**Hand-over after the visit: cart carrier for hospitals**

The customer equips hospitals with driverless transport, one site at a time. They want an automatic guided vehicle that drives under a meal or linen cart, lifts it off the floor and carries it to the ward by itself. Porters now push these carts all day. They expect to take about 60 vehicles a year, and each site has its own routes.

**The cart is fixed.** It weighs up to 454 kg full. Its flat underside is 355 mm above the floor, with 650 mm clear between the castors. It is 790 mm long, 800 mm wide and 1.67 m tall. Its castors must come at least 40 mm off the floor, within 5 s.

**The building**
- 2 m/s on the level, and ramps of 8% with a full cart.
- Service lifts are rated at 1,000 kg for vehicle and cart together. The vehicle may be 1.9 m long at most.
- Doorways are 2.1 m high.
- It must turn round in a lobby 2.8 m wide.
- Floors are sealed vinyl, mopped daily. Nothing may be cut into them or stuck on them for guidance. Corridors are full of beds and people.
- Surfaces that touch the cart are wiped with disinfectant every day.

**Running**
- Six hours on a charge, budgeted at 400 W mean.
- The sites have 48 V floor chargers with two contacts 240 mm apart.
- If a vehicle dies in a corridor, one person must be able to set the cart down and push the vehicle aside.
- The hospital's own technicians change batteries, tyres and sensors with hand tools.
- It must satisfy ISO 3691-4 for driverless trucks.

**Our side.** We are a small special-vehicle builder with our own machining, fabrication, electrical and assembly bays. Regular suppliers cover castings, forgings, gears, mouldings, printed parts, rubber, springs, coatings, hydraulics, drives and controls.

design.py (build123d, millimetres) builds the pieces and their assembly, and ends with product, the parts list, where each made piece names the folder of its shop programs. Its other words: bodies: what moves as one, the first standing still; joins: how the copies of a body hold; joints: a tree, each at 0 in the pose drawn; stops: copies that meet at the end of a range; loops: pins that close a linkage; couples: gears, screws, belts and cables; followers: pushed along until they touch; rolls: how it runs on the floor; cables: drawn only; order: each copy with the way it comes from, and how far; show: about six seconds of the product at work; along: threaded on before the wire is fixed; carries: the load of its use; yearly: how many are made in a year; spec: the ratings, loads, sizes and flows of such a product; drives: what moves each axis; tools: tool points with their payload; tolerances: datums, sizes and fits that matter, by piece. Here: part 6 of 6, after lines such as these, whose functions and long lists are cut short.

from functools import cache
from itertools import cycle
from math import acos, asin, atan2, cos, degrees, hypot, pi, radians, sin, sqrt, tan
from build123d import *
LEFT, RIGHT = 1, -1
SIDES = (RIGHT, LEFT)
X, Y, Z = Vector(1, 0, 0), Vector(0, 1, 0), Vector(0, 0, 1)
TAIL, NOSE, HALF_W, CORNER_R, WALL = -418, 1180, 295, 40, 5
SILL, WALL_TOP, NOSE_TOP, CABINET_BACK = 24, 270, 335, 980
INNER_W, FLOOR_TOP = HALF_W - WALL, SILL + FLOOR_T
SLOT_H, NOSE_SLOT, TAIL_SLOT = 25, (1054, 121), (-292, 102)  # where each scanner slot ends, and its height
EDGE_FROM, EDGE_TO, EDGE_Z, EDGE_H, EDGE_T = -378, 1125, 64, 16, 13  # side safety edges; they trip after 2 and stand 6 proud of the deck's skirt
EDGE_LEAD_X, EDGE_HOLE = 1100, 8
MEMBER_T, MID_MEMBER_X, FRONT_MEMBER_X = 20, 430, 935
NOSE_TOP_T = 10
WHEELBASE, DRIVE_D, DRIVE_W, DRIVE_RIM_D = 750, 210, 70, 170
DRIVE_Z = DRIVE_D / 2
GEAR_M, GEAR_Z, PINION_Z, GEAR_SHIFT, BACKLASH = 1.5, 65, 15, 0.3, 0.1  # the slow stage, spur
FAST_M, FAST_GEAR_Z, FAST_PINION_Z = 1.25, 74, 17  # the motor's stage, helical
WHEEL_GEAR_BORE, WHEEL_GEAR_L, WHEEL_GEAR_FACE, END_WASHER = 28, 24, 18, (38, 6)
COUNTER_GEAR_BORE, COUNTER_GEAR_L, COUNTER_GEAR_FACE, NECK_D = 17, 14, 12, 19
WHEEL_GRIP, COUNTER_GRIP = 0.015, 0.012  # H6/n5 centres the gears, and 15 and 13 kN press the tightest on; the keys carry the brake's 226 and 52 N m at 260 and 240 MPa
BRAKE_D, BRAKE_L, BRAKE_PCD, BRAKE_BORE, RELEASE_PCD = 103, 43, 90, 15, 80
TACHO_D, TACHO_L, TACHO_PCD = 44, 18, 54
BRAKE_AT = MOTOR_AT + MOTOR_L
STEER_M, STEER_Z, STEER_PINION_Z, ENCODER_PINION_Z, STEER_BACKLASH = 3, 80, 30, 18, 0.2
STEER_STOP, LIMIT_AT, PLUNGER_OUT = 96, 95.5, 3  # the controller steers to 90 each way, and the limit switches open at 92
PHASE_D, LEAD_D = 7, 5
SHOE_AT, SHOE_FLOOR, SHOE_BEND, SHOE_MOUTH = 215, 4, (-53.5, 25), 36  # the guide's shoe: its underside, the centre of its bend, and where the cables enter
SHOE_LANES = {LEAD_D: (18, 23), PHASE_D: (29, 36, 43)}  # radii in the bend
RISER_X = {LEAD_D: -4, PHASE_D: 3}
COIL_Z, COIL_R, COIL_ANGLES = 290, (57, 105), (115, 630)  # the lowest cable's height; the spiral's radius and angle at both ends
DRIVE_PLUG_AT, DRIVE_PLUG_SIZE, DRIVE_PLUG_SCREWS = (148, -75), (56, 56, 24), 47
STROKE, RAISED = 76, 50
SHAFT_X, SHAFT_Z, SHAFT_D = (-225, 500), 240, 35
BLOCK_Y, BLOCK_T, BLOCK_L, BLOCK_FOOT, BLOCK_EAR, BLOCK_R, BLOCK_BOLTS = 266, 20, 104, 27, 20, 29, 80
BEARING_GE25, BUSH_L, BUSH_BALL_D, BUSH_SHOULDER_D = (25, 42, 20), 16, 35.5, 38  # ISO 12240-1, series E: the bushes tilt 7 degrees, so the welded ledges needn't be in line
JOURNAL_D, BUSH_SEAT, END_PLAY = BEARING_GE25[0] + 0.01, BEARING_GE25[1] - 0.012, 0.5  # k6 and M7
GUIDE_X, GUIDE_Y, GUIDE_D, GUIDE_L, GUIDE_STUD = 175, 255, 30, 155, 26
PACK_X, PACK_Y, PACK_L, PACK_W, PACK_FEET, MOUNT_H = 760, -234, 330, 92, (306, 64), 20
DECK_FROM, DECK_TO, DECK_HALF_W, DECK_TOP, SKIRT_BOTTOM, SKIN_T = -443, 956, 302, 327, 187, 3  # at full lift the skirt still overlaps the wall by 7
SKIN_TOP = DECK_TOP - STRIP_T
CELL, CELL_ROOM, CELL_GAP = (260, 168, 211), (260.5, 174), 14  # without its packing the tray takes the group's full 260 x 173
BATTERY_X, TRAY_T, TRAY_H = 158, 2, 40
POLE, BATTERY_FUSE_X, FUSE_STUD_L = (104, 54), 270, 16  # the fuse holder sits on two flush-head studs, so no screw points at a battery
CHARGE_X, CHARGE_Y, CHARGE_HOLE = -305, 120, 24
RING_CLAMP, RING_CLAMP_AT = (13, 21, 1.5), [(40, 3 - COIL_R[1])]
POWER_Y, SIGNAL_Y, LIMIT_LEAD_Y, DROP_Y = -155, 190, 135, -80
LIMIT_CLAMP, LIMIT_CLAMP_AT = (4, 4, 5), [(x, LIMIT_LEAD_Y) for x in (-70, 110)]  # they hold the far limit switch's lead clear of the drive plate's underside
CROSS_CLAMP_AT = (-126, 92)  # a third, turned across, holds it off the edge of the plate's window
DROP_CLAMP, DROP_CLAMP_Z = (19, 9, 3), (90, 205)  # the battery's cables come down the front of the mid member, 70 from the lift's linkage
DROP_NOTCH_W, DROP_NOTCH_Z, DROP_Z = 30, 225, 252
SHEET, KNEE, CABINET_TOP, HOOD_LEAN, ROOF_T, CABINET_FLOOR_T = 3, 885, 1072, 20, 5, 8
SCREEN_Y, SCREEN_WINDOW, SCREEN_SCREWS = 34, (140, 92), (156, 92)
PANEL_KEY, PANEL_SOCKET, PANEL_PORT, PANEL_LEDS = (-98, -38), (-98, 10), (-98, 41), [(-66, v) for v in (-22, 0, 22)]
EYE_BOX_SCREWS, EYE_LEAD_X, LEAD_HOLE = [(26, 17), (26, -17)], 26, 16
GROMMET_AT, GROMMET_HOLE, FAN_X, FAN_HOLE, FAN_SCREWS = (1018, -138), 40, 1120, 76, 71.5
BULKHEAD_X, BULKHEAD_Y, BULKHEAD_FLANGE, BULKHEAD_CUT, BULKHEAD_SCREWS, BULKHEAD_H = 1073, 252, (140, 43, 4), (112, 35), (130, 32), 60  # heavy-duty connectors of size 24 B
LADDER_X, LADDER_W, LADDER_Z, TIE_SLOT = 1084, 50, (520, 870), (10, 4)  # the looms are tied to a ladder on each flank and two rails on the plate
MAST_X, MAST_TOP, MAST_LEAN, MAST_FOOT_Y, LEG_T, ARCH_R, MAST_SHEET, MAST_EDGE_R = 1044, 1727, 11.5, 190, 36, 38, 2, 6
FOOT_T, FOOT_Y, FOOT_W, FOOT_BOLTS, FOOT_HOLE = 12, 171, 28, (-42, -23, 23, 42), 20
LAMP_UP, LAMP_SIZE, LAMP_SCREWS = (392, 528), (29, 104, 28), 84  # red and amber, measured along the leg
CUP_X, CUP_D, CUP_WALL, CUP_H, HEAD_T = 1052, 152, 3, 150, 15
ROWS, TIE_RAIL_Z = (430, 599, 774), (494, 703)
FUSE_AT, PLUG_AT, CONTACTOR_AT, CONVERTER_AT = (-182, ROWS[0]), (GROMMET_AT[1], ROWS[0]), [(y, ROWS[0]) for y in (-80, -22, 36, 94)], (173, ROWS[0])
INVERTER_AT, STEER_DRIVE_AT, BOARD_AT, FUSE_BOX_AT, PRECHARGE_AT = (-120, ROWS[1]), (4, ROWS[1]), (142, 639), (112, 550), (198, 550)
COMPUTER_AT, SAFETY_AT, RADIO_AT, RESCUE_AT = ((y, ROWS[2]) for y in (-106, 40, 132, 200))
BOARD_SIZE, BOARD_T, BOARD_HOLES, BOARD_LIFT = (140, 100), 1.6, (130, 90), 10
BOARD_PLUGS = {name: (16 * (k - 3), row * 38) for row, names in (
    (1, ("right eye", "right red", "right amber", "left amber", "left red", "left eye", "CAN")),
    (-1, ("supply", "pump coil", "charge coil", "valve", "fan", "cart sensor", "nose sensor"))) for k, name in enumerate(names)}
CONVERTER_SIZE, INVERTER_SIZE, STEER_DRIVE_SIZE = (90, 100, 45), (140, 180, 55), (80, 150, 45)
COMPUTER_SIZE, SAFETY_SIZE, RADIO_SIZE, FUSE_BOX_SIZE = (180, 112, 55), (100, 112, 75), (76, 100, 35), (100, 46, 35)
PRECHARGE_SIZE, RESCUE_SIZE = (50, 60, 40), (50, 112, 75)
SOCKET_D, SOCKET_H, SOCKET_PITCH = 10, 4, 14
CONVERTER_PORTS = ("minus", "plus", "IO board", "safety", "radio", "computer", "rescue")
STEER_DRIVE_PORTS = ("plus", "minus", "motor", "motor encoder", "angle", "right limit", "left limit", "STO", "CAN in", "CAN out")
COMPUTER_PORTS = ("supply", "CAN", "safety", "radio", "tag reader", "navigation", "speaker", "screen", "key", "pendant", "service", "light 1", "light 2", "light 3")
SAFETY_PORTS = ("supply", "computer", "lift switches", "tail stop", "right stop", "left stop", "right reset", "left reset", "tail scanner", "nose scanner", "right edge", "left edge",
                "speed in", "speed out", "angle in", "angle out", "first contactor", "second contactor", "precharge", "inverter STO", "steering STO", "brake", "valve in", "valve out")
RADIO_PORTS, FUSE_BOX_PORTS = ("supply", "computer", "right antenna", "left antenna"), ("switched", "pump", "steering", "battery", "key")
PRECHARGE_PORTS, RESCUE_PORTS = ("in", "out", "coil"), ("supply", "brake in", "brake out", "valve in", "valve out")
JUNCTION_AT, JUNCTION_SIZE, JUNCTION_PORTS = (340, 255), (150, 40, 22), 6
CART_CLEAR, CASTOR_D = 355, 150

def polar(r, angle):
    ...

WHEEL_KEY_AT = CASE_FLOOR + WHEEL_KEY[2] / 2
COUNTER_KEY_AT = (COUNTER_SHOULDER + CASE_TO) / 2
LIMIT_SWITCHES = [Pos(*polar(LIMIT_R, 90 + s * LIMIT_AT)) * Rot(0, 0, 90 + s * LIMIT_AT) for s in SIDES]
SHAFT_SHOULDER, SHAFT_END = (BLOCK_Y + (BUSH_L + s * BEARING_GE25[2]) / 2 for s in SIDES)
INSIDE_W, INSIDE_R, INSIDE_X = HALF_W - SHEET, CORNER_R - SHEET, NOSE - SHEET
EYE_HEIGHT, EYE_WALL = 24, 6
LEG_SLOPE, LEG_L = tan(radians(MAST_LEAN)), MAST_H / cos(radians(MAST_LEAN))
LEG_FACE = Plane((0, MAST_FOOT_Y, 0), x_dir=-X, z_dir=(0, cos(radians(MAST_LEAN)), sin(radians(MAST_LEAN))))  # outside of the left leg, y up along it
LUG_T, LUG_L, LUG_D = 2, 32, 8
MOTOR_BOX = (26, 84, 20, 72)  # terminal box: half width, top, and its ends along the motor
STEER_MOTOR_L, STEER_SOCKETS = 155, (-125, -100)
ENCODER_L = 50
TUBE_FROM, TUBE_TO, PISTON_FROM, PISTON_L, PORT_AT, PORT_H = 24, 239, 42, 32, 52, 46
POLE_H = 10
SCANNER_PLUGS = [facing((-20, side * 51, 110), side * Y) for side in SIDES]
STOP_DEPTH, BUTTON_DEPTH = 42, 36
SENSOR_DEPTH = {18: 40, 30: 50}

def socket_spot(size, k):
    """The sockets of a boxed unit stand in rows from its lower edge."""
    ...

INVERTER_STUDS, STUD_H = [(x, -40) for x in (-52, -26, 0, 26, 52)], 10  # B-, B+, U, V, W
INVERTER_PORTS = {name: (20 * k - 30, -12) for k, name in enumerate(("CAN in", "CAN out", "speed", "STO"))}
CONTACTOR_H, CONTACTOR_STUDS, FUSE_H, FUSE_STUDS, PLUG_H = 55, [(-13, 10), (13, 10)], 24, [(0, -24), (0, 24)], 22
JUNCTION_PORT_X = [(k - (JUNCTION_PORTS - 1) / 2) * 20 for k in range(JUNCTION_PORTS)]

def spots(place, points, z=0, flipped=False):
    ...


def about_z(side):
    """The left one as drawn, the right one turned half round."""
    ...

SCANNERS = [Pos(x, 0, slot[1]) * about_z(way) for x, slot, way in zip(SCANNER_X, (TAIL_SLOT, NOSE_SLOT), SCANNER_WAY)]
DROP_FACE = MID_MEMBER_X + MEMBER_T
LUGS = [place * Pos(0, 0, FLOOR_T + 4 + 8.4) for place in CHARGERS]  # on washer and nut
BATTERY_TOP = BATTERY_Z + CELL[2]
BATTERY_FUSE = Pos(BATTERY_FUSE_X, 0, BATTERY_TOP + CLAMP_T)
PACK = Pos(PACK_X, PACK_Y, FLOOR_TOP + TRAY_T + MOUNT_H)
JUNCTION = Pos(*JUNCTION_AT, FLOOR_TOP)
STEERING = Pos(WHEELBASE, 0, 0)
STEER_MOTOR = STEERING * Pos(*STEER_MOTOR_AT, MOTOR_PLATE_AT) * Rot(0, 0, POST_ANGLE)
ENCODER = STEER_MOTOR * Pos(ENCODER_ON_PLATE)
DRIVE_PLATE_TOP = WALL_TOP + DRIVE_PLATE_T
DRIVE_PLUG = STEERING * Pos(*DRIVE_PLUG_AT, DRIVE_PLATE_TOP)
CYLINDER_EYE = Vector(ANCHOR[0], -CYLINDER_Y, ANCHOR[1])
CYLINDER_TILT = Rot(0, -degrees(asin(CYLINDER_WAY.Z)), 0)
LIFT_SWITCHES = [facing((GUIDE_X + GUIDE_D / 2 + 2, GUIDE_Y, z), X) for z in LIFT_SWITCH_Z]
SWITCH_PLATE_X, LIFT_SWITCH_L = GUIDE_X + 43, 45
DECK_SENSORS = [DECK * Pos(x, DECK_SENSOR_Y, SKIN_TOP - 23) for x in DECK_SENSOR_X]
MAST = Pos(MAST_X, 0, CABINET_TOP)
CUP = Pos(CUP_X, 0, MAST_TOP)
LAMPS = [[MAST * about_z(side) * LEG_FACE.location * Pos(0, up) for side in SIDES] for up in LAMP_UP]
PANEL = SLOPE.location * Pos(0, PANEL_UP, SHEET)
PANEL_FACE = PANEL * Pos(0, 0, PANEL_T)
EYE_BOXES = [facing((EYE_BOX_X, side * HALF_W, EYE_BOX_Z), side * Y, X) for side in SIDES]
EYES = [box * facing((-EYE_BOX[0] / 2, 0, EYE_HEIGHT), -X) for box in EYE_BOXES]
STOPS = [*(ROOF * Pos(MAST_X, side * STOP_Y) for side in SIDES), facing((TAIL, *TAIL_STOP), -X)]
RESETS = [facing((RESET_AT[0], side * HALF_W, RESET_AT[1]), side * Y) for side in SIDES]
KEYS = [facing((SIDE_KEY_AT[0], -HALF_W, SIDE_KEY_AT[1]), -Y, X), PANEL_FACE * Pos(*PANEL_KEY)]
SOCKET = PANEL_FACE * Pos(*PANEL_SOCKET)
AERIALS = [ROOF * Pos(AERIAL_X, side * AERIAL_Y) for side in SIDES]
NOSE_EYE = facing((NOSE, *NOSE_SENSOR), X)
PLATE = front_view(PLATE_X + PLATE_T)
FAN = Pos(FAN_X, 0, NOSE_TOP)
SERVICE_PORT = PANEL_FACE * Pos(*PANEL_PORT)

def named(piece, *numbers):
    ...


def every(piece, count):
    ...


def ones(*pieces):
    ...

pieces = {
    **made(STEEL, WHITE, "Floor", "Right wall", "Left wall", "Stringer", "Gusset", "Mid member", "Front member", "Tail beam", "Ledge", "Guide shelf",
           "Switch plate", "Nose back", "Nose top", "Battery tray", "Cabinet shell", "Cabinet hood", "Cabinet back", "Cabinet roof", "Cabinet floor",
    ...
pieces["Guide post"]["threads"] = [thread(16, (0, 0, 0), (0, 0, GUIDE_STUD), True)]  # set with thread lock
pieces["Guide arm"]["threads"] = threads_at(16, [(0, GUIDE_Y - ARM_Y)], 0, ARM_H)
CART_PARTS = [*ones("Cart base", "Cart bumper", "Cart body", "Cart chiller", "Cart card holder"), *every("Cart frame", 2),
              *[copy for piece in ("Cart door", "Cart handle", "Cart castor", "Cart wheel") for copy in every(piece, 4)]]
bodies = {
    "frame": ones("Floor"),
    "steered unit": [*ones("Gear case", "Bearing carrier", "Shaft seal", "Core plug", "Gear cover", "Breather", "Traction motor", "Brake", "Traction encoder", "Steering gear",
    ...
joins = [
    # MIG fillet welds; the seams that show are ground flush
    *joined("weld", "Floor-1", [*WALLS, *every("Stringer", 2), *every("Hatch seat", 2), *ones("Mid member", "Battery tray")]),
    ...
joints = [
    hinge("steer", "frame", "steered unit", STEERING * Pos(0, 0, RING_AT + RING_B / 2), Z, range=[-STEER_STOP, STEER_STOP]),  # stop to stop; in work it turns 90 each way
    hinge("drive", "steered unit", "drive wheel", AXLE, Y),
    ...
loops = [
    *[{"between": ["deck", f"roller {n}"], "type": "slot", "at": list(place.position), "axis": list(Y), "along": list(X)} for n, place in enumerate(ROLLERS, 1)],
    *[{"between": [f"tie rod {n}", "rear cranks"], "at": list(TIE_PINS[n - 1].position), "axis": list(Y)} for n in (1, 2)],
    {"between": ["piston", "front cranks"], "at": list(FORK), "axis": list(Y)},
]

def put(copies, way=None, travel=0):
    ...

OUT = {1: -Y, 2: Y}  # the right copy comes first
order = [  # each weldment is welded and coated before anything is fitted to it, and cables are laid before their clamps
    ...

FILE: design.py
    *[step for n in (1, 2) for step in (put(named("Deck screw, thread lock", n, n + 2), OUT[n], 30), put(named("Safety edge", n), OUT[n], 20))],
    put(CART_PARTS, Z, 450),
]


def cable(d, colour, *way):
    """Straight runs with round corners; a fourth number gives a corner its radius. A body's name makes the points after it move with that body."""
    body, points, radii = "frame", [], []
    for item in way:
        if isinstance(item, str):
            body = item
        else:
            x, y, z, *radius = item
            points.append((body, Vector(x, y, z)))
            radii.append(radius)
    legs = [b - a for (_, a), (_, b) in zip(points, points[1:])]
    turns = [0, *(tan(radians(a.get_angle(b)) / 2) for a, b in zip(legs, legs[1:])), 0]
    through = [(*points[0], legs[0])]
    for k, (body, corner) in enumerate(points[1:-1], 1):
        radius = min(radii[k] or [5 * d, *(0.97 * legs[i].length / (turns[i] + turns[i + 1] + 1e-9) for i in (k - 1, k))])
        through += [(body, corner + leg.normalized() * s * radius * turns[k], leg) for s, leg in ((-1, legs[k - 1]), (1, legs[k])) if turns[k] > 0.01 or s > 0]
    through.append((*points[-1], legs[-1]))
    return {"d": d, "finish": f"{colour} rubber", "through": [[body, list(at), list(leg.normalized())] for body, at, leg in through]}


def spot(place, *at):
    return (place * Pos(*at)).position


def tail_of(place, depth, run=24):
    """The lead that leaves the back of a panel part."""
    return [spot(place, 0, 0, -depth), spot(place, 0, 0, -depth - run)]


def terminal(at, depth, x=0, y=0):
    return spot(PLATE, at[0] + x, at[1] + y, depth)


def ports_of(at, size, names):
    return {name: terminal(at, size[2] + SOCKET_H, *socket_spot(size, k)) for k, name in enumerate(names)}


def patch(d, colour, start, end):
    """A short hoop between two terminals that lie near each other on the plate."""
    level = max(start.X, end.X) + 3.5 * d
    return cable(d, colour, start, (level, start.Y, start.Z), (level, end.Y, end.Z), end)


LOOM_LANES = cycle((LADDER_X + 12 + 8 * layer, 8 * row) for layer in range(5) for row in (0, -1, 1))
LADDER_Y = INSIDE_W - LADDER_W / 2 - 5


def loom(d, colour, start, end):
    """To a terminal on the plate, tied along its rails and the ladders. The start is another terminal, or the way in from elsewhere."""
    on_plate = isinstance(start, Vector)
    last = start if on_plate else Vector(start[-1])
    level, row = next(LOOM_LANES)
    level = max(level, end.X + 3.5 * d, last.X + 3.5 * d if on_plate else 0)
    rail_of = lambda at: min(TIE_RAIL_Z, key=lambda z: abs(z - at.Z)) + row
    branch = lambda at, toward: [at, (level, at.Y, at.Z), (level, at.Y + (6 if toward > at.Y else -6) * d, rail_of(at))]
    side = LEFT if (last.Y + end.Y if on_plate else last.Y) > 0 else RIGHT
    ladder = lambda z: (level, side * (LADDER_Y + row), z)
    if on_plate and rail_of(start) == rail_of(end):
        if abs(end.Y - start.Y) < 18 * d < (end - start).length + 9 * d:
            return cable(d, colour, start, (level, start.Y, start.Z), (level, end.Y, end.Z), end)
        return cable(d, colour, *branch(start, end.Y), *branch(end, start.Y)[::-1])
    if on_plate:
        way = [*branch(start, side * HALF_W), ladder(rail_of(start)), ladder(rail_of(end))]
    elif last.Z > LADDER_Z[1]:
        way = [*start, ladder(LADDER_Z[1] + 10), ladder(rail_of(end))]
    elif last.Z > LADDER_Z[0]:
        way = [*start, (level, last.Y, last.Z), ladder(rail_of(end))]
    elif rail_of(end) > LADDER_Z[0]:
        way = [*start, (last.X, last.Y, last.Z + 4 * d), ladder(LADDER_Z[0] - 10), ladder(rail_of(end))]
    elif abs(end.Y - last.Y) < 18 * d:
        return cable(d, colour, *start, (last.X, last.Y, last.Z + 4 * d), (level, last.Y, rail_of(end)), (level, end.Y, end.Z), end)
    else:
        way = [*start, (last.X, last.Y, rail_of(end)), (level, side * (LADDER_Y - 60), rail_of(end))]
    return cable(d, colour, *way, *branch(end, side * HALF_W)[::-1])


BULKHEAD_POLES = {side: iter([Vector(BULKHEAD_X + 13 * (k - 3.5), side * (BULKHEAD_Y + 8 * row)) for k in range(8) for row in SIDES]) for side in SIDES}


def rise(d, colour, way, side, end):
    """Two cables: from the chassis to the next free pole of a bulkhead connector, and from its hood to a terminal on the plate."""
    pole = next(BULKHEAD_POLES[side])
    return [cable(d, colour, *way, "frame", pole + Z * (NOSE_TOP - 65), pole + Z * (NOSE_TOP - NOSE_TOP_T)), loom(d, colour, [pole + Z * (NOSE_TOP + BULKHEAD_H)], end)]


def upright(x, y, z):
    """From the floor up past the nose scanner's plane, behind the end of its slot."""
    return [(x, y, z), (x, y, NOSE_SLOT[1] + 50)]


def right_floor(y, z=35):
    """The power lane, from the mid member's mouse hole to the nose."""
    return [(MID_MEMBER_X + 40, y - 30, z), (PACK_X - PACK_L / 2 - 40, y, z), (FRONT_MEMBER_X, y, z)]


def left_floor(x, y, z=34):
    """The signal lane, under the swing of the motor and up into the nose."""
    return [(SHAFT_X[1], y, z), *upright(x, y, z)]


def steered(x, y, z, *radius):
    return WHEELBASE + x, y, z, *radius


COIL_CORNERS = 12


def on_drive_plug(d, k, end):
    return spot(DRIVE_PLUG, end * DRIVE_PLUG_SIZE[0] / 2, 3 if d == LEAD_D else -3.5, COIL_Z + PHASE_D * k - DRIVE_PLATE_TOP)


def coil(d, colour, k, start):
    """Through the guide's shoe and pipe, then round the pipe as a flat spiral of 720 mm that winds and unwinds as the wheel steers."""
    lane, x, low, z = SHOE_LANES[d][k], RISER_X[d], SHOE_AT + SHOE_FLOOR + PHASE_D / 2, COIL_Z + PHASE_D * k
    back, y, (first, last) = SHOE_BEND[0] - lane, SHOE_BEND[1] - lane, COIL_ANGLES
    inner, outer = (r - 6.5 * (d == LEAD_D) for r in COIL_R)
    step = (last - first) / COIL_CORNERS
    turns = [steered(*polar(r / cos(radians(step / 2)), first + step * (n + 0.5)), z, 0.7 * r) for n in range(COIL_CORNERS) for r in [inner + (outer - inner) * (n + 0.5) / COIL_CORNERS]]
    plug = on_drive_plug(d, k, -1)
    return cable(d, colour, "steered unit", *start(back), steered(back, 62, low), steered(back, y, low, lane), steered(x, y, low, 3 * d), steered(x, y, z, (3 + k) * d),
                 steered(x, (inner - x * cos(radians(first))) / sin(radians(first)), z, 3 * d), *turns[:COIL_CORNERS // 2], "frame", *turns[COIL_CORNERS // 2:],
                 steered(0, -outer, z), steered(RING_CLAMP_AT[0][0] + 25, -outer, z), plug - X * 20, plug)


def from_drive_plug(d, k, x):
    plug = on_drive_plug(d, k, 1)
    return [plug, (x, plug.Y, plug.Z)]


def up_leg(side, x, up):
    """Inside a mast leg: from a height along it, down through its foot."""
    inside = MAST * about_z(side) * LEG_FACE.location
    foot = Vector(MAST_X + x, side * FOOT_Y, CABINET_TOP)
    return [spot(inside, -side * x, up, -LEG_T / 2 - 2), foot + Z * 20, foot - Z * 70]


POLE_Z, POLE_R = BATTERY_TOP + POLE_H / 2, 9
POLE_X = [BATTERY_X + i * (CELL[0] + CELL_GAP) / 2 + j * POLE[0] for i in SIDES for j in SIDES]
POLE_Y = CELL[1] / 2 + POLE[1]
TO_CABINET, FROM_POLE = (spot(BATTERY_FUSE, 7, y, FUSE_H + STUD_H / 2) for _, y in FUSE_STUDS)
B_MINUS, B_PLUS, *PHASES = (terminal(INVERTER_AT, INVERTER_SIZE[2] + STUD_H, *at) for at in INVERTER_STUDS)
FIRST, SECOND, PUMP, CHARGE = ([terminal(at, CONTACTOR_H + STUD_H, *stud) for stud in CONTACTOR_STUDS] + [terminal(at, CONTACTOR_H, 0, -15)] for at in CONTACTOR_AT)  # two studs, then coil and mirror contact
FUSE_IN, FUSE_OUT = (terminal(FUSE_AT, FUSE_H + STUD_H, *at) for at in FUSE_STUDS)
CONVERTER, STEER_DRIVE = ports_of(CONVERTER_AT, CONVERTER_SIZE, CONVERTER_PORTS), ports_of(STEER_DRIVE_AT, STEER_DRIVE_SIZE, STEER_DRIVE_PORTS)
COMPUTER, SAFETY = ports_of(COMPUTER_AT, COMPUTER_SIZE, COMPUTER_PORTS), ports_of(SAFETY_AT, SAFETY_SIZE, SAFETY_PORTS)
RADIO, FUSES = ports_of(RADIO_AT, RADIO_SIZE, RADIO_PORTS), ports_of(FUSE_BOX_AT, FUSE_BOX_SIZE, FUSE_BOX_PORTS)
PRECHARGE, RESCUE = ports_of(PRECHARGE_AT, PRECHARGE_SIZE, PRECHARGE_PORTS), ports_of(RESCUE_AT, RESCUE_SIZE, RESCUE_PORTS)
INVERTER = {name: terminal(INVERTER_AT, INVERTER_SIZE[2] + SOCKET_H, *at) for name, at in INVERTER_PORTS.items()}
IO = {name: terminal(BOARD_AT, BOARD_LIFT + BOARD_T, *at) for name, at in BOARD_PLUGS.items()}
BARREL = Pos(CYLINDER_EYE) * CYLINDER_TILT
DROP_X, LIMIT_LEAD_Z = DROP_FACE + DROP_CLAMP[2] + DROP_CLAMP[1] / 2, WALL_TOP - LIMIT_CLAMP[2] - LIMIT_CLAMP[1] / 2
MOTOR_BOX_Z = DRIVE_Z + MOTOR_BOX[1] - 14
HANDS = ("right", "left")

# Rails
#   48 V: four 12 V 75 Ah blocks in series > 100 A fuse on the battery > battery plug > 80 A main fuse > first and second line contactor, in series.
#     The charge contacts reach the main fuse through their own contactor, so they are dead away from the charger; a flat battery takes a workshop charger at its plug. No rail is tied to the frame.
#   48 V switched, behind both contactors: traction inverter (35 A, 90 A peak, 16 mm2); through the fuse box, steering drive (6 A, 12 A peak, 15 A fuse) and pump contactor (10 A, 15 A fuse).
#     The first contactor closes on no load, the precharge unit then fills the drives' capacitors across the second for a second (2.2 A at most), and the second closes.
#   24 V, 10 A, of which 7.7 are used at most: converter, fed through a 10 A fuse and the side key switch; computer, safety controller, rescue unit's charger, radio, screen, IO board, scanners.
#   24 V from the rescue unit's own battery, 1 A: the brake or the lowering valve alone.
#   3.3 V, 0.1 A: made on the IO board.
# Who drives and reads what
#   Traction inverter: motor (three 10 mm2 cores of chain cable); it gets the wheel encoder's signal from the safety controller.
#   Steering drive: gear motor and its encoder, both limit switches; it gets the steering angle from the safety controller.
#   Safety controller, in: three stop buttons, two reset buttons, both safety scanners, both safety edges, both lift switches, the rescue selector, the line contactors' mirror contacts,
#     and both safety encoders, from which it picks the scanners' fields and limits the speed. So that all three wheels stay down with a full cart,
#     it allows 2 m/s to 3 degrees of steering, 1.1 to 10, 0.7 to 20, and 0.2 m/s beyond, where the inverter also keeps to 90 N m.
#   Safety controller, out, each on two channels: the brake's coil (24 V, 1 A), STO of both drives, both line contactors, precharge, and the lowering valve's lead.
#     A stop cuts them all: the brake falls in whatever the inverter does, and the deck stays where it is. A mirror contact that stays open bars the restart.
#   Rescue unit, behind the door: at RUN its key selector passes the brake's and the valve's leads through. At LOWER it feeds the valve and sets the cart down,
#     at PUSH it feeds the brake, so that one person can roll the dead vehicle away; both hold the safety controller at stop.
#   IO board: four lamps, lowering valve, pump and charge contactor coils, fan; cart sensor, nose sensor.
#     Its supply (JST VH), its CAN lead (PH), its outputs (XH, two poles) and its sensors (XH, three) each have a plug that fits none of the others.
#   Vehicle computer: CAN to inverter, steering drive and IO board; navigation scanner, screen, pilot lights, key, pendant, service port, tag reader, speaker, radio with two antennas.
# The cabinet comes off at the battery plug and two bulkhead connectors, power on the right and signals on the left; the drive module at its connector and the plugs of its steering units.
# A small cable holds all the cores of its unit; plugs, the rubber boots on poles and studs, the spiral's sleeve and the cable ties aren't drawn
chassis_leads = [
    # Traction and steering
    *[rise(PHASE_D, "orange", [*from_drive_plug(PHASE_D, k, 1034), (1034, -190, COIL_Z + PHASE_D * k - 25)], RIGHT, end) for k, end in enumerate(PHASES)],
    rise(LEAD_D, "grey", [*from_drive_plug(LEAD_D, 0, 1045), (1045, -190, 255)], RIGHT, RESCUE["brake out"]),
    rise(LEAD_D, "green", [*from_drive_plug(LEAD_D, 1, 993), (993, 180, 280)], LEFT, SAFETY["speed in"]),
    *[rise(d, colour, [spot(STEER_MOTOR, 58, 0, z), spot(STEER_MOTOR, 105, 0, z), (x, -200, 170)], RIGHT, STEER_DRIVE[port])
      for d, colour, z, x, port in zip((8, 5), ("orange", "green"), STEER_SOCKETS, (990, 978), ("motor", "motor encoder"))],
    rise(5, "purple", [*tail_of(ENCODER, ENCODER_L + 10, 30), (WHEELBASE + 30, -181, 115), (FRONT_MEMBER_X + 20, -181, 115)], RIGHT, SAFETY["angle in"]),
    *[rise(4, "grey", [spot(STEERING * place, 32, 0, WALL_TOP - 3), spot(STEERING * place, 52, 0, LIMIT_LEAD_Z), *way, (FRONT_MEMBER_X - 14, y, LIMIT_LEAD_Z), (FRONT_MEMBER_X - 14, y, 186), (CABINET_BACK, y, 186)], LEFT, STEER_DRIVE[f"{hand} limit"])
      for place, way, y, hand in zip(LIMIT_SWITCHES, ([], [steered(CROSS_CLAMP_AT[0], y, LIMIT_LEAD_Z) for y in (CROSS_CLAMP_AT[1] - 25, LIMIT_LEAD_Y)]), (LIMIT_LEAD_Y - 10, LIMIT_LEAD_Y), HANDS)],
    # Charging and lift
    *[rise(8, colour, [spot(lug, LUG_L, 0, LUG_D / 2), (CHARGE_X + 70, lug.position.Y, z), (CHARGE_X + 100, -190, z), (MID_MEMBER_X - 40, -190, z), *right_floor(POWER_Y - 5, z), *upright(x, -175, z)], RIGHT, end)
      for colour, lug, x, z, end in (("red", LUGS[0], 1015, 35, CHARGE[1]), ("black", LUGS[1], 1005, 44, B_MINUS))],
    *[rise(6, colour, [spot(PACK, 115, y, 104), spot(PACK, 115, y, 136), (CABINET_BACK, PACK_Y + y, FLOOR_TOP + 158)], RIGHT, end) for colour, y, end in (("red", 14, PUMP[1]), ("black", -14, B_MINUS))],
    rise(5, "grey", [spot(PACK, 27, -22, 130), spot(PACK, 60, -32, 130), (CABINET_BACK, PACK_Y - 32, FLOOR_TOP + 152)], RIGHT, RESCUE["valve out"]),
    *[rise(5, "grey", ["deck", *tail_of(place, SENSOR_DEPTH[18], 40), "frame", (WHEELBASE + 85, y, 160), (FRONT_MEMBER_X - 40, y, 186), (CABINET_BACK, y, 186)], RIGHT, end)
      for place, y, end in zip(DECK_SENSORS, (-200, -208), (IO["cart sensor"], COMPUTER["tag reader"]))],
    # Safety
    rise(7, "grey", [spot(JUNCTION, JUNCTION_PORT_X[-1], 0, JUNCTION_SIZE[2]), spot(JUNCTION, JUNCTION_PORT_X[-1], 0, 55), (450, GUIDE_Y, 85), *left_floor(1000, 284, 35)], LEFT, SAFETY["lift switches"]),
    rise(5, "yellow", [*tail_of(STOPS[2], STOP_DEPTH, 40), (-245, -160, 34), (-245, 186, 34), *left_floor(1000, 186)], LEFT, SAFETY["tail stop"]),
    rise(6, "yellow", [*tail_of(SCANNERS[0] * SCANNER_PLUGS[0], -10, -60), (-300, 150, 130), (-270, 193, 34), *left_floor(1010, 193)], LEFT, SAFETY["tail scanner"]),
    rise(6, "yellow", tail_of(SCANNERS[1] * SCANNER_PLUGS[1], -10, -90), LEFT, SAFETY["nose scanner"]),
    *[rise(4, "yellow", [(EDGE_LEAD_X, side * HALF_W, EDGE_Z), (EDGE_LEAD_X, side * (HALF_W - 25), EDGE_Z), *upright(1040, side * (HALF_W - 25), EDGE_Z)], side, SAFETY[f"{hand} edge"]) for side, hand in zip(SIDES, HANDS)],
    rise(5, "grey", tail_of(NOSE_EYE, SENSOR_DEPTH[30], 30), LEFT, IO["nose sensor"]),
]

cables = [
    *[half for pair in chassis_leads for half in pair],
    # Battery
    *[cable(9, "black", (POLE_X[1] + POLE_R, side * POLE_Y, POLE_Z), (POLE_X[2] - POLE_R, side * POLE_Y, POLE_Z)) for side in SIDES],
    cable(9, "black", (POLE_X[0], POLE_R - POLE_Y, POLE_Z), (POLE_X[0], POLE_Y - POLE_R, POLE_Z)),
    cable(9, "red", (POLE_X[3] - POLE_R, POLE_Y, POLE_Z), (340, POLE_Y, POLE_Z + 2), (340, FROM_POLE.Y, FROM_POLE.Z), FROM_POLE),
    *[cable(9, colour, *start(DROP_Y + s), (DROP_X, DROP_Y + s, DROP_Z, 28), (DROP_X, DROP_Y + s, z), (DROP_X, POWER_Y + 5, z), (FRONT_MEMBER_X, POWER_Y + 5, z),
            (GROMMET_AT[0], y, z), (GROMMET_AT[0], y, PLUG_AT[1] - 50))
      for colour, start, s, z, y in (
          ("red", lambda y: [TO_CABINET, (320, TO_CABINET.Y, TO_CABINET.Z), (375, y, DROP_Z)], 5, 35, PLUG_AT[0] + 11),
          ("black", lambda y: [(POLE_X[3], POLE_R - POLE_Y, POLE_Z), (POLE_X[3], y, DROP_Z)], -5, 45, PLUG_AT[0] - 11))],
    # 48 V in the cabinet
    patch(9, "red", terminal(PLUG_AT, PLUG_H, 11, 38), FUSE_IN), patch(9, "black", terminal(PLUG_AT, PLUG_H, -11, 24), B_MINUS),
    patch(9, "red", FUSE_OUT, FIRST[0]), patch(9, "red", FIRST[1], SECOND[1]), loom(9, "red", SECOND[0], B_PLUS),
    loom(4, "red", FIRST[1], PRECHARGE["in"]), loom(4, "red", PRECHARGE["out"], SECOND[0]),
    loom(8, "red", FUSE_OUT, CHARGE[0]), loom(8, "red", SECOND[0], FUSES["switched"]), loom(8, "red", FUSE_OUT, FUSES["battery"]),
    loom(6, "red", FUSES["pump"], PUMP[0]), loom(5, "red", FUSES["steering"], STEER_DRIVE["plus"]),
    loom(5, "black", B_MINUS, STEER_DRIVE["minus"]), loom(5, "black", B_MINUS, CONVERTER["minus"]),
    *[loom(4, "red", [spot(KEYS[0], x, 0, -BUTTON_DEPTH), spot(KEYS[0], x, 0, -BUTTON_DEPTH - 20)], end) for x, end in ((-4, FUSES["key"]), (4, CONVERTER["plus"]))],
    # On the steered unit
    *[coil(PHASE_D, "orange", k, lambda x: [steered(-MOTOR_BOX[0], along, MOTOR_BOX_Z), steered(x, along, MOTOR_BOX_Z)]) for k, along in enumerate((145, 160, 175))],
    *[coil(LEAD_D, colour, k, lambda x: [steered(-r, along, DRIVE_Z), steered(x, along, DRIVE_Z), steered(x, 190, 125)])
      for k, (colour, r, along) in enumerate((("grey", BRAKE_D / 2, BRAKE_AT + 28), ("green", TACHO_D / 2, BRAKE_AT + BRAKE_L + 13)))],
    # Lift
    cable(13, "black", "cylinder", spot(BARREL, PORT_AT + 36, 0, PORT_H), spot(BARREL, PORT_AT + 110, 0, PORT_H), "frame", (450, -232, 203), (590, -222, 203),
          spot(PACK, -90, 16, 120), spot(PACK, -24, 16, 120)),
    *[cable(4, "grey", spot(place, 0, 0, LIFT_SWITCH_L), (JUNCTION_AT[0] + x, GUIDE_Y, place.position.Z), spot(JUNCTION, x, 0, JUNCTION_SIZE[2])) for place, x in zip(LIFT_SWITCHES, JUNCTION_PORT_X)],
    # Safety
    *[loom(5, "yellow", tail_of(place, STOP_DEPTH, 20), SAFETY[f"{hand} stop"]) for place, hand in zip(STOPS, HANDS)],
    *[loom(4, "grey", tail_of(place, BUTTON_DEPTH, 20), SAFETY[f"{hand} reset"]) for place, hand in zip(RESETS, HANDS)],
    loom(5, "yellow", SAFETY["first contactor"], FIRST[2]), loom(5, "yellow", SAFETY["second contactor"], SECOND[2]), loom(4, "yellow", SAFETY["precharge"], PRECHARGE["coil"]),
    loom(4, "yellow", SAFETY["inverter STO"], INVERTER["STO"]), loom(4, "yellow", SAFETY["steering STO"], STEER_DRIVE["STO"]),
    loom(5, "green", SAFETY["speed out"], INVERTER["speed"]), loom(5, "purple", SAFETY["angle out"], STEER_DRIVE["angle"]),
    loom(5, "yellow", SAFETY["brake"], RESCUE["brake in"]), patch(4, "grey", IO["valve"], SAFETY["valve in"]), loom(4, "yellow", SAFETY["valve out"], RESCUE["valve in"]),
    # 24 V, CAN and Ethernet
    *[loom(5, "blue", CONVERTER[port], fed["supply"]) for port, fed in (("IO board", IO), ("safety", SAFETY), ("radio", RADIO), ("computer", COMPUTER), ("rescue", RESCUE))],
    loom(5, "purple", COMPUTER["CAN"], INVERTER["CAN in"]), loom(5, "purple", INVERTER["CAN out"], STEER_DRIVE["CAN in"]), loom(5, "purple", STEER_DRIVE["CAN out"], IO["CAN"]),
    loom(5, "green", COMPUTER["safety"], SAFETY["computer"]), loom(5, "green", COMPUTER["radio"], RADIO["computer"]),
    loom(4, "grey", IO["pump coil"], PUMP[2]), loom(4, "grey", IO["charge coil"], CHARGE[2]),
    loom(3, "black", [spot(FAN, 0, 40, 12), spot(FAN, 0, 215, 12)], IO["fan"]),
    *[loom(4, "grey", [spot(eye, 0, 0, -SENSOR_DEPTH[18]), spot(box, EYE_LEAD_X, 0, EYE_HEIGHT), spot(box, EYE_LEAD_X, 0, -61)], IO[f"{hand} eye"]) for eye, box, hand in zip(EYES, EYE_BOXES, HANDS)],
    # Mast and roof
    *[loom(4, "grey", [spot(LAMPS[k][n], 0, 0, 0), *up_leg(side, x, LAMP_UP[k])], IO[f"{hand} {colour}"])
      for n, (side, hand) in enumerate(zip(SIDES, HANDS)) for k, (colour, x) in enumerate((("red", -5), ("amber", 5)))],
    loom(6, "green", [spot(CUP, 0, 0, HEAD_T), spot(CUP, 0, 0, -12), *up_leg(LEFT, 0, LEG_L - 50)], COMPUTER["navigation"]),
    *[loom(3, "black", tail_of(place, 16, 50), RADIO[f"{hand} antenna"]) for place, hand in zip(AERIALS, HANDS)],
    loom(4, "grey", tail_of(MAST, 30, 50), COMPUTER["speaker"]),
    # Operator panel
    *[loom(d, "grey", way, COMPUTER[port]) for d, port, way in (
        (6, "screen", tail_of(PANEL * Pos(SCREEN_Y, 0), 32)), (4, "key", tail_of(KEYS[1], BUTTON_DEPTH)), (6, "pendant", tail_of(SOCKET, BUTTON_DEPTH)), (4, "service", tail_of(SERVICE_PORT, 12, 60)),
        *[(3, f"light {n}", tail_of(place, 18, 50)) for n, place in enumerate(spots(PANEL_FACE, PANEL_LEDS), 1)])],
]


def fit(d, size, *heights):
    """Round faces about a piece's z axis, with their ISO class or their limits from the size as drawn."""
    return {"features": [{"at": [0, d / 2, z], "size": size} for z in heights]}


tolerances = {
    "Wheel gear": fit(WHEEL_GEAR_BORE, "H6", WHEEL_GEAR_L / 2),
    "Counter gear": fit(COUNTER_GEAR_BORE, "H6", COUNTER_GEAR_FACE / 2),
    "Wheel shaft": fit(WHEEL_GEAR_BORE + WHEEL_GRIP, [0, 0.009], WHEEL_KEY_AT),  # 28 n5
    "Countershaft": fit(COUNTER_GEAR_BORE + COUNTER_GRIP, [0, 0.008], COUNTER_KEY_AT),  # 17 n5
    "Lift shaft": fit(JOURNAL_D, [-0.008, 0.005], *[s * (SHAFT_SHOULDER + SHAFT_END) / 2 for s in SIDES]),  # 25 k6
    "Bush block": fit(BUSH_SEAT, [-0.013, 0.012], BLOCK_T - BUSH_L / 2),  # 42 M7
}

product = {
    "name": "Hospital cart AGV",
    "yearly": 60,
    "pieces": pieces,
    "bodies": bodies,
    "joins": joins,
    "joints": joints,
    "loops": loops,
    "stops": [{"joint": "lift", "at": -RAISED, "between": ["Deck rail-1", "Rest pad-1"]},
              *[{"joint": "steer", "at": s * STEER_STOP, "between": ["Steering dog, thread lock-1", f"Steering stop, thread lock-{n}"]} for n, s in enumerate(SIDES, 1)]],
    "couples": [
        {"follows": "countershaft", "drive": "drive", "ratio": -GEAR_Z / PINION_Z, "between": ["Countershaft-1", "Wheel gear-1"]},
        {"follows": "traction rotor", "drive": "countershaft", "ratio": -FAST_GEAR_Z / FAST_PINION_Z, "between": ["Motor pinion-1", "Counter gear-1"]},
        {"follows": "steering pinion", "drive": "steer", "ratio": -STEER_Z / STEER_PINION_Z, "between": ["Steering pinion-1", "Steering gear-1"]},
        {"follows": "encoder pinion", "drive": "steer", "ratio": -STEER_Z / ENCODER_PINION_Z, "between": ["Encoder pinion-1", "Steering gear-1"]},
    ],
    "followers": [{"joint": f"limit {n}", "between": [f"Limit plunger-{n}", "Steering dog, thread lock-1"], "toward": -1} for n in (1, 2)],
    "rolls": {"along": list(X), "wheels": [["drive", "Drive tyre-1"], ["right wheel", "Rear tread-1"], ["left wheel", "Rear tread-2"]], "driven_by": "drive"},
    "drives": [
        {"joint": "drive", "by": ones("Traction motor", "Traction rotor"), "rated": 90, "peak": 210, "speed": 1092, "brake": True},  # 2 m/s
        {"joint": "steer", "by": ones("Steering motor", "Steering motor shaft"), "rated": 100, "peak": 200, "speed": 60},
        # The pump's 0.65 l/min move the plunger at 22 mm/s, and 90 of its stroke give the deck's 76; at the relief valve the pump takes 0.26 of the motor's 0.35 kW
        {"joint": "lift", "by": ones("Cylinder barrel", "Cylinder rod"), "rated": 7500, "peak": 9000, "speed": 18},  # without power the check valve and the shut lowering valve hold the load
    ],
    "tools": [{"on": "Deck skin-1", "at": [(DECK_FROM + DECK_TO) / 2, 0, SKIN_TOP + RAISED], "payload_kg": 454}],
    "carries": [{"on": every("Deck strip", 2), "newtons": 4454}],
    "tolerances": tolerances,
    "cables": cables,
    "order": order,
    "show": [
        {"move": {"lift": CART_CLEAR - DECK_TOP - RAISED}, "seconds": 0.8},  # the cart's castors stand on the floor
        {"move": {"lift": STROKE - RAISED}, "seconds": 1},
        {"light": True, "seconds": 0.3},
        {"move": {"drive": 540}, "seconds": 2},
        {"move": {"steer": 90}, "seconds": 1},
        {"move": {"steer": -60}, "seconds": 1.2},
        {"move": {"steer": 0, "lift": 0}, "seconds": 0.8},
    ],
    # The level underside clears a change of grade of 5.5 %, so the foot and the crest of an 8 % ramp are eased over a metre
    "spec": {"size": [1640, None, 1940], "grams": 432000, "volts": 48, "watts": 400, "run_hours": 6},  # mean power and hours on a charge are estimates
}
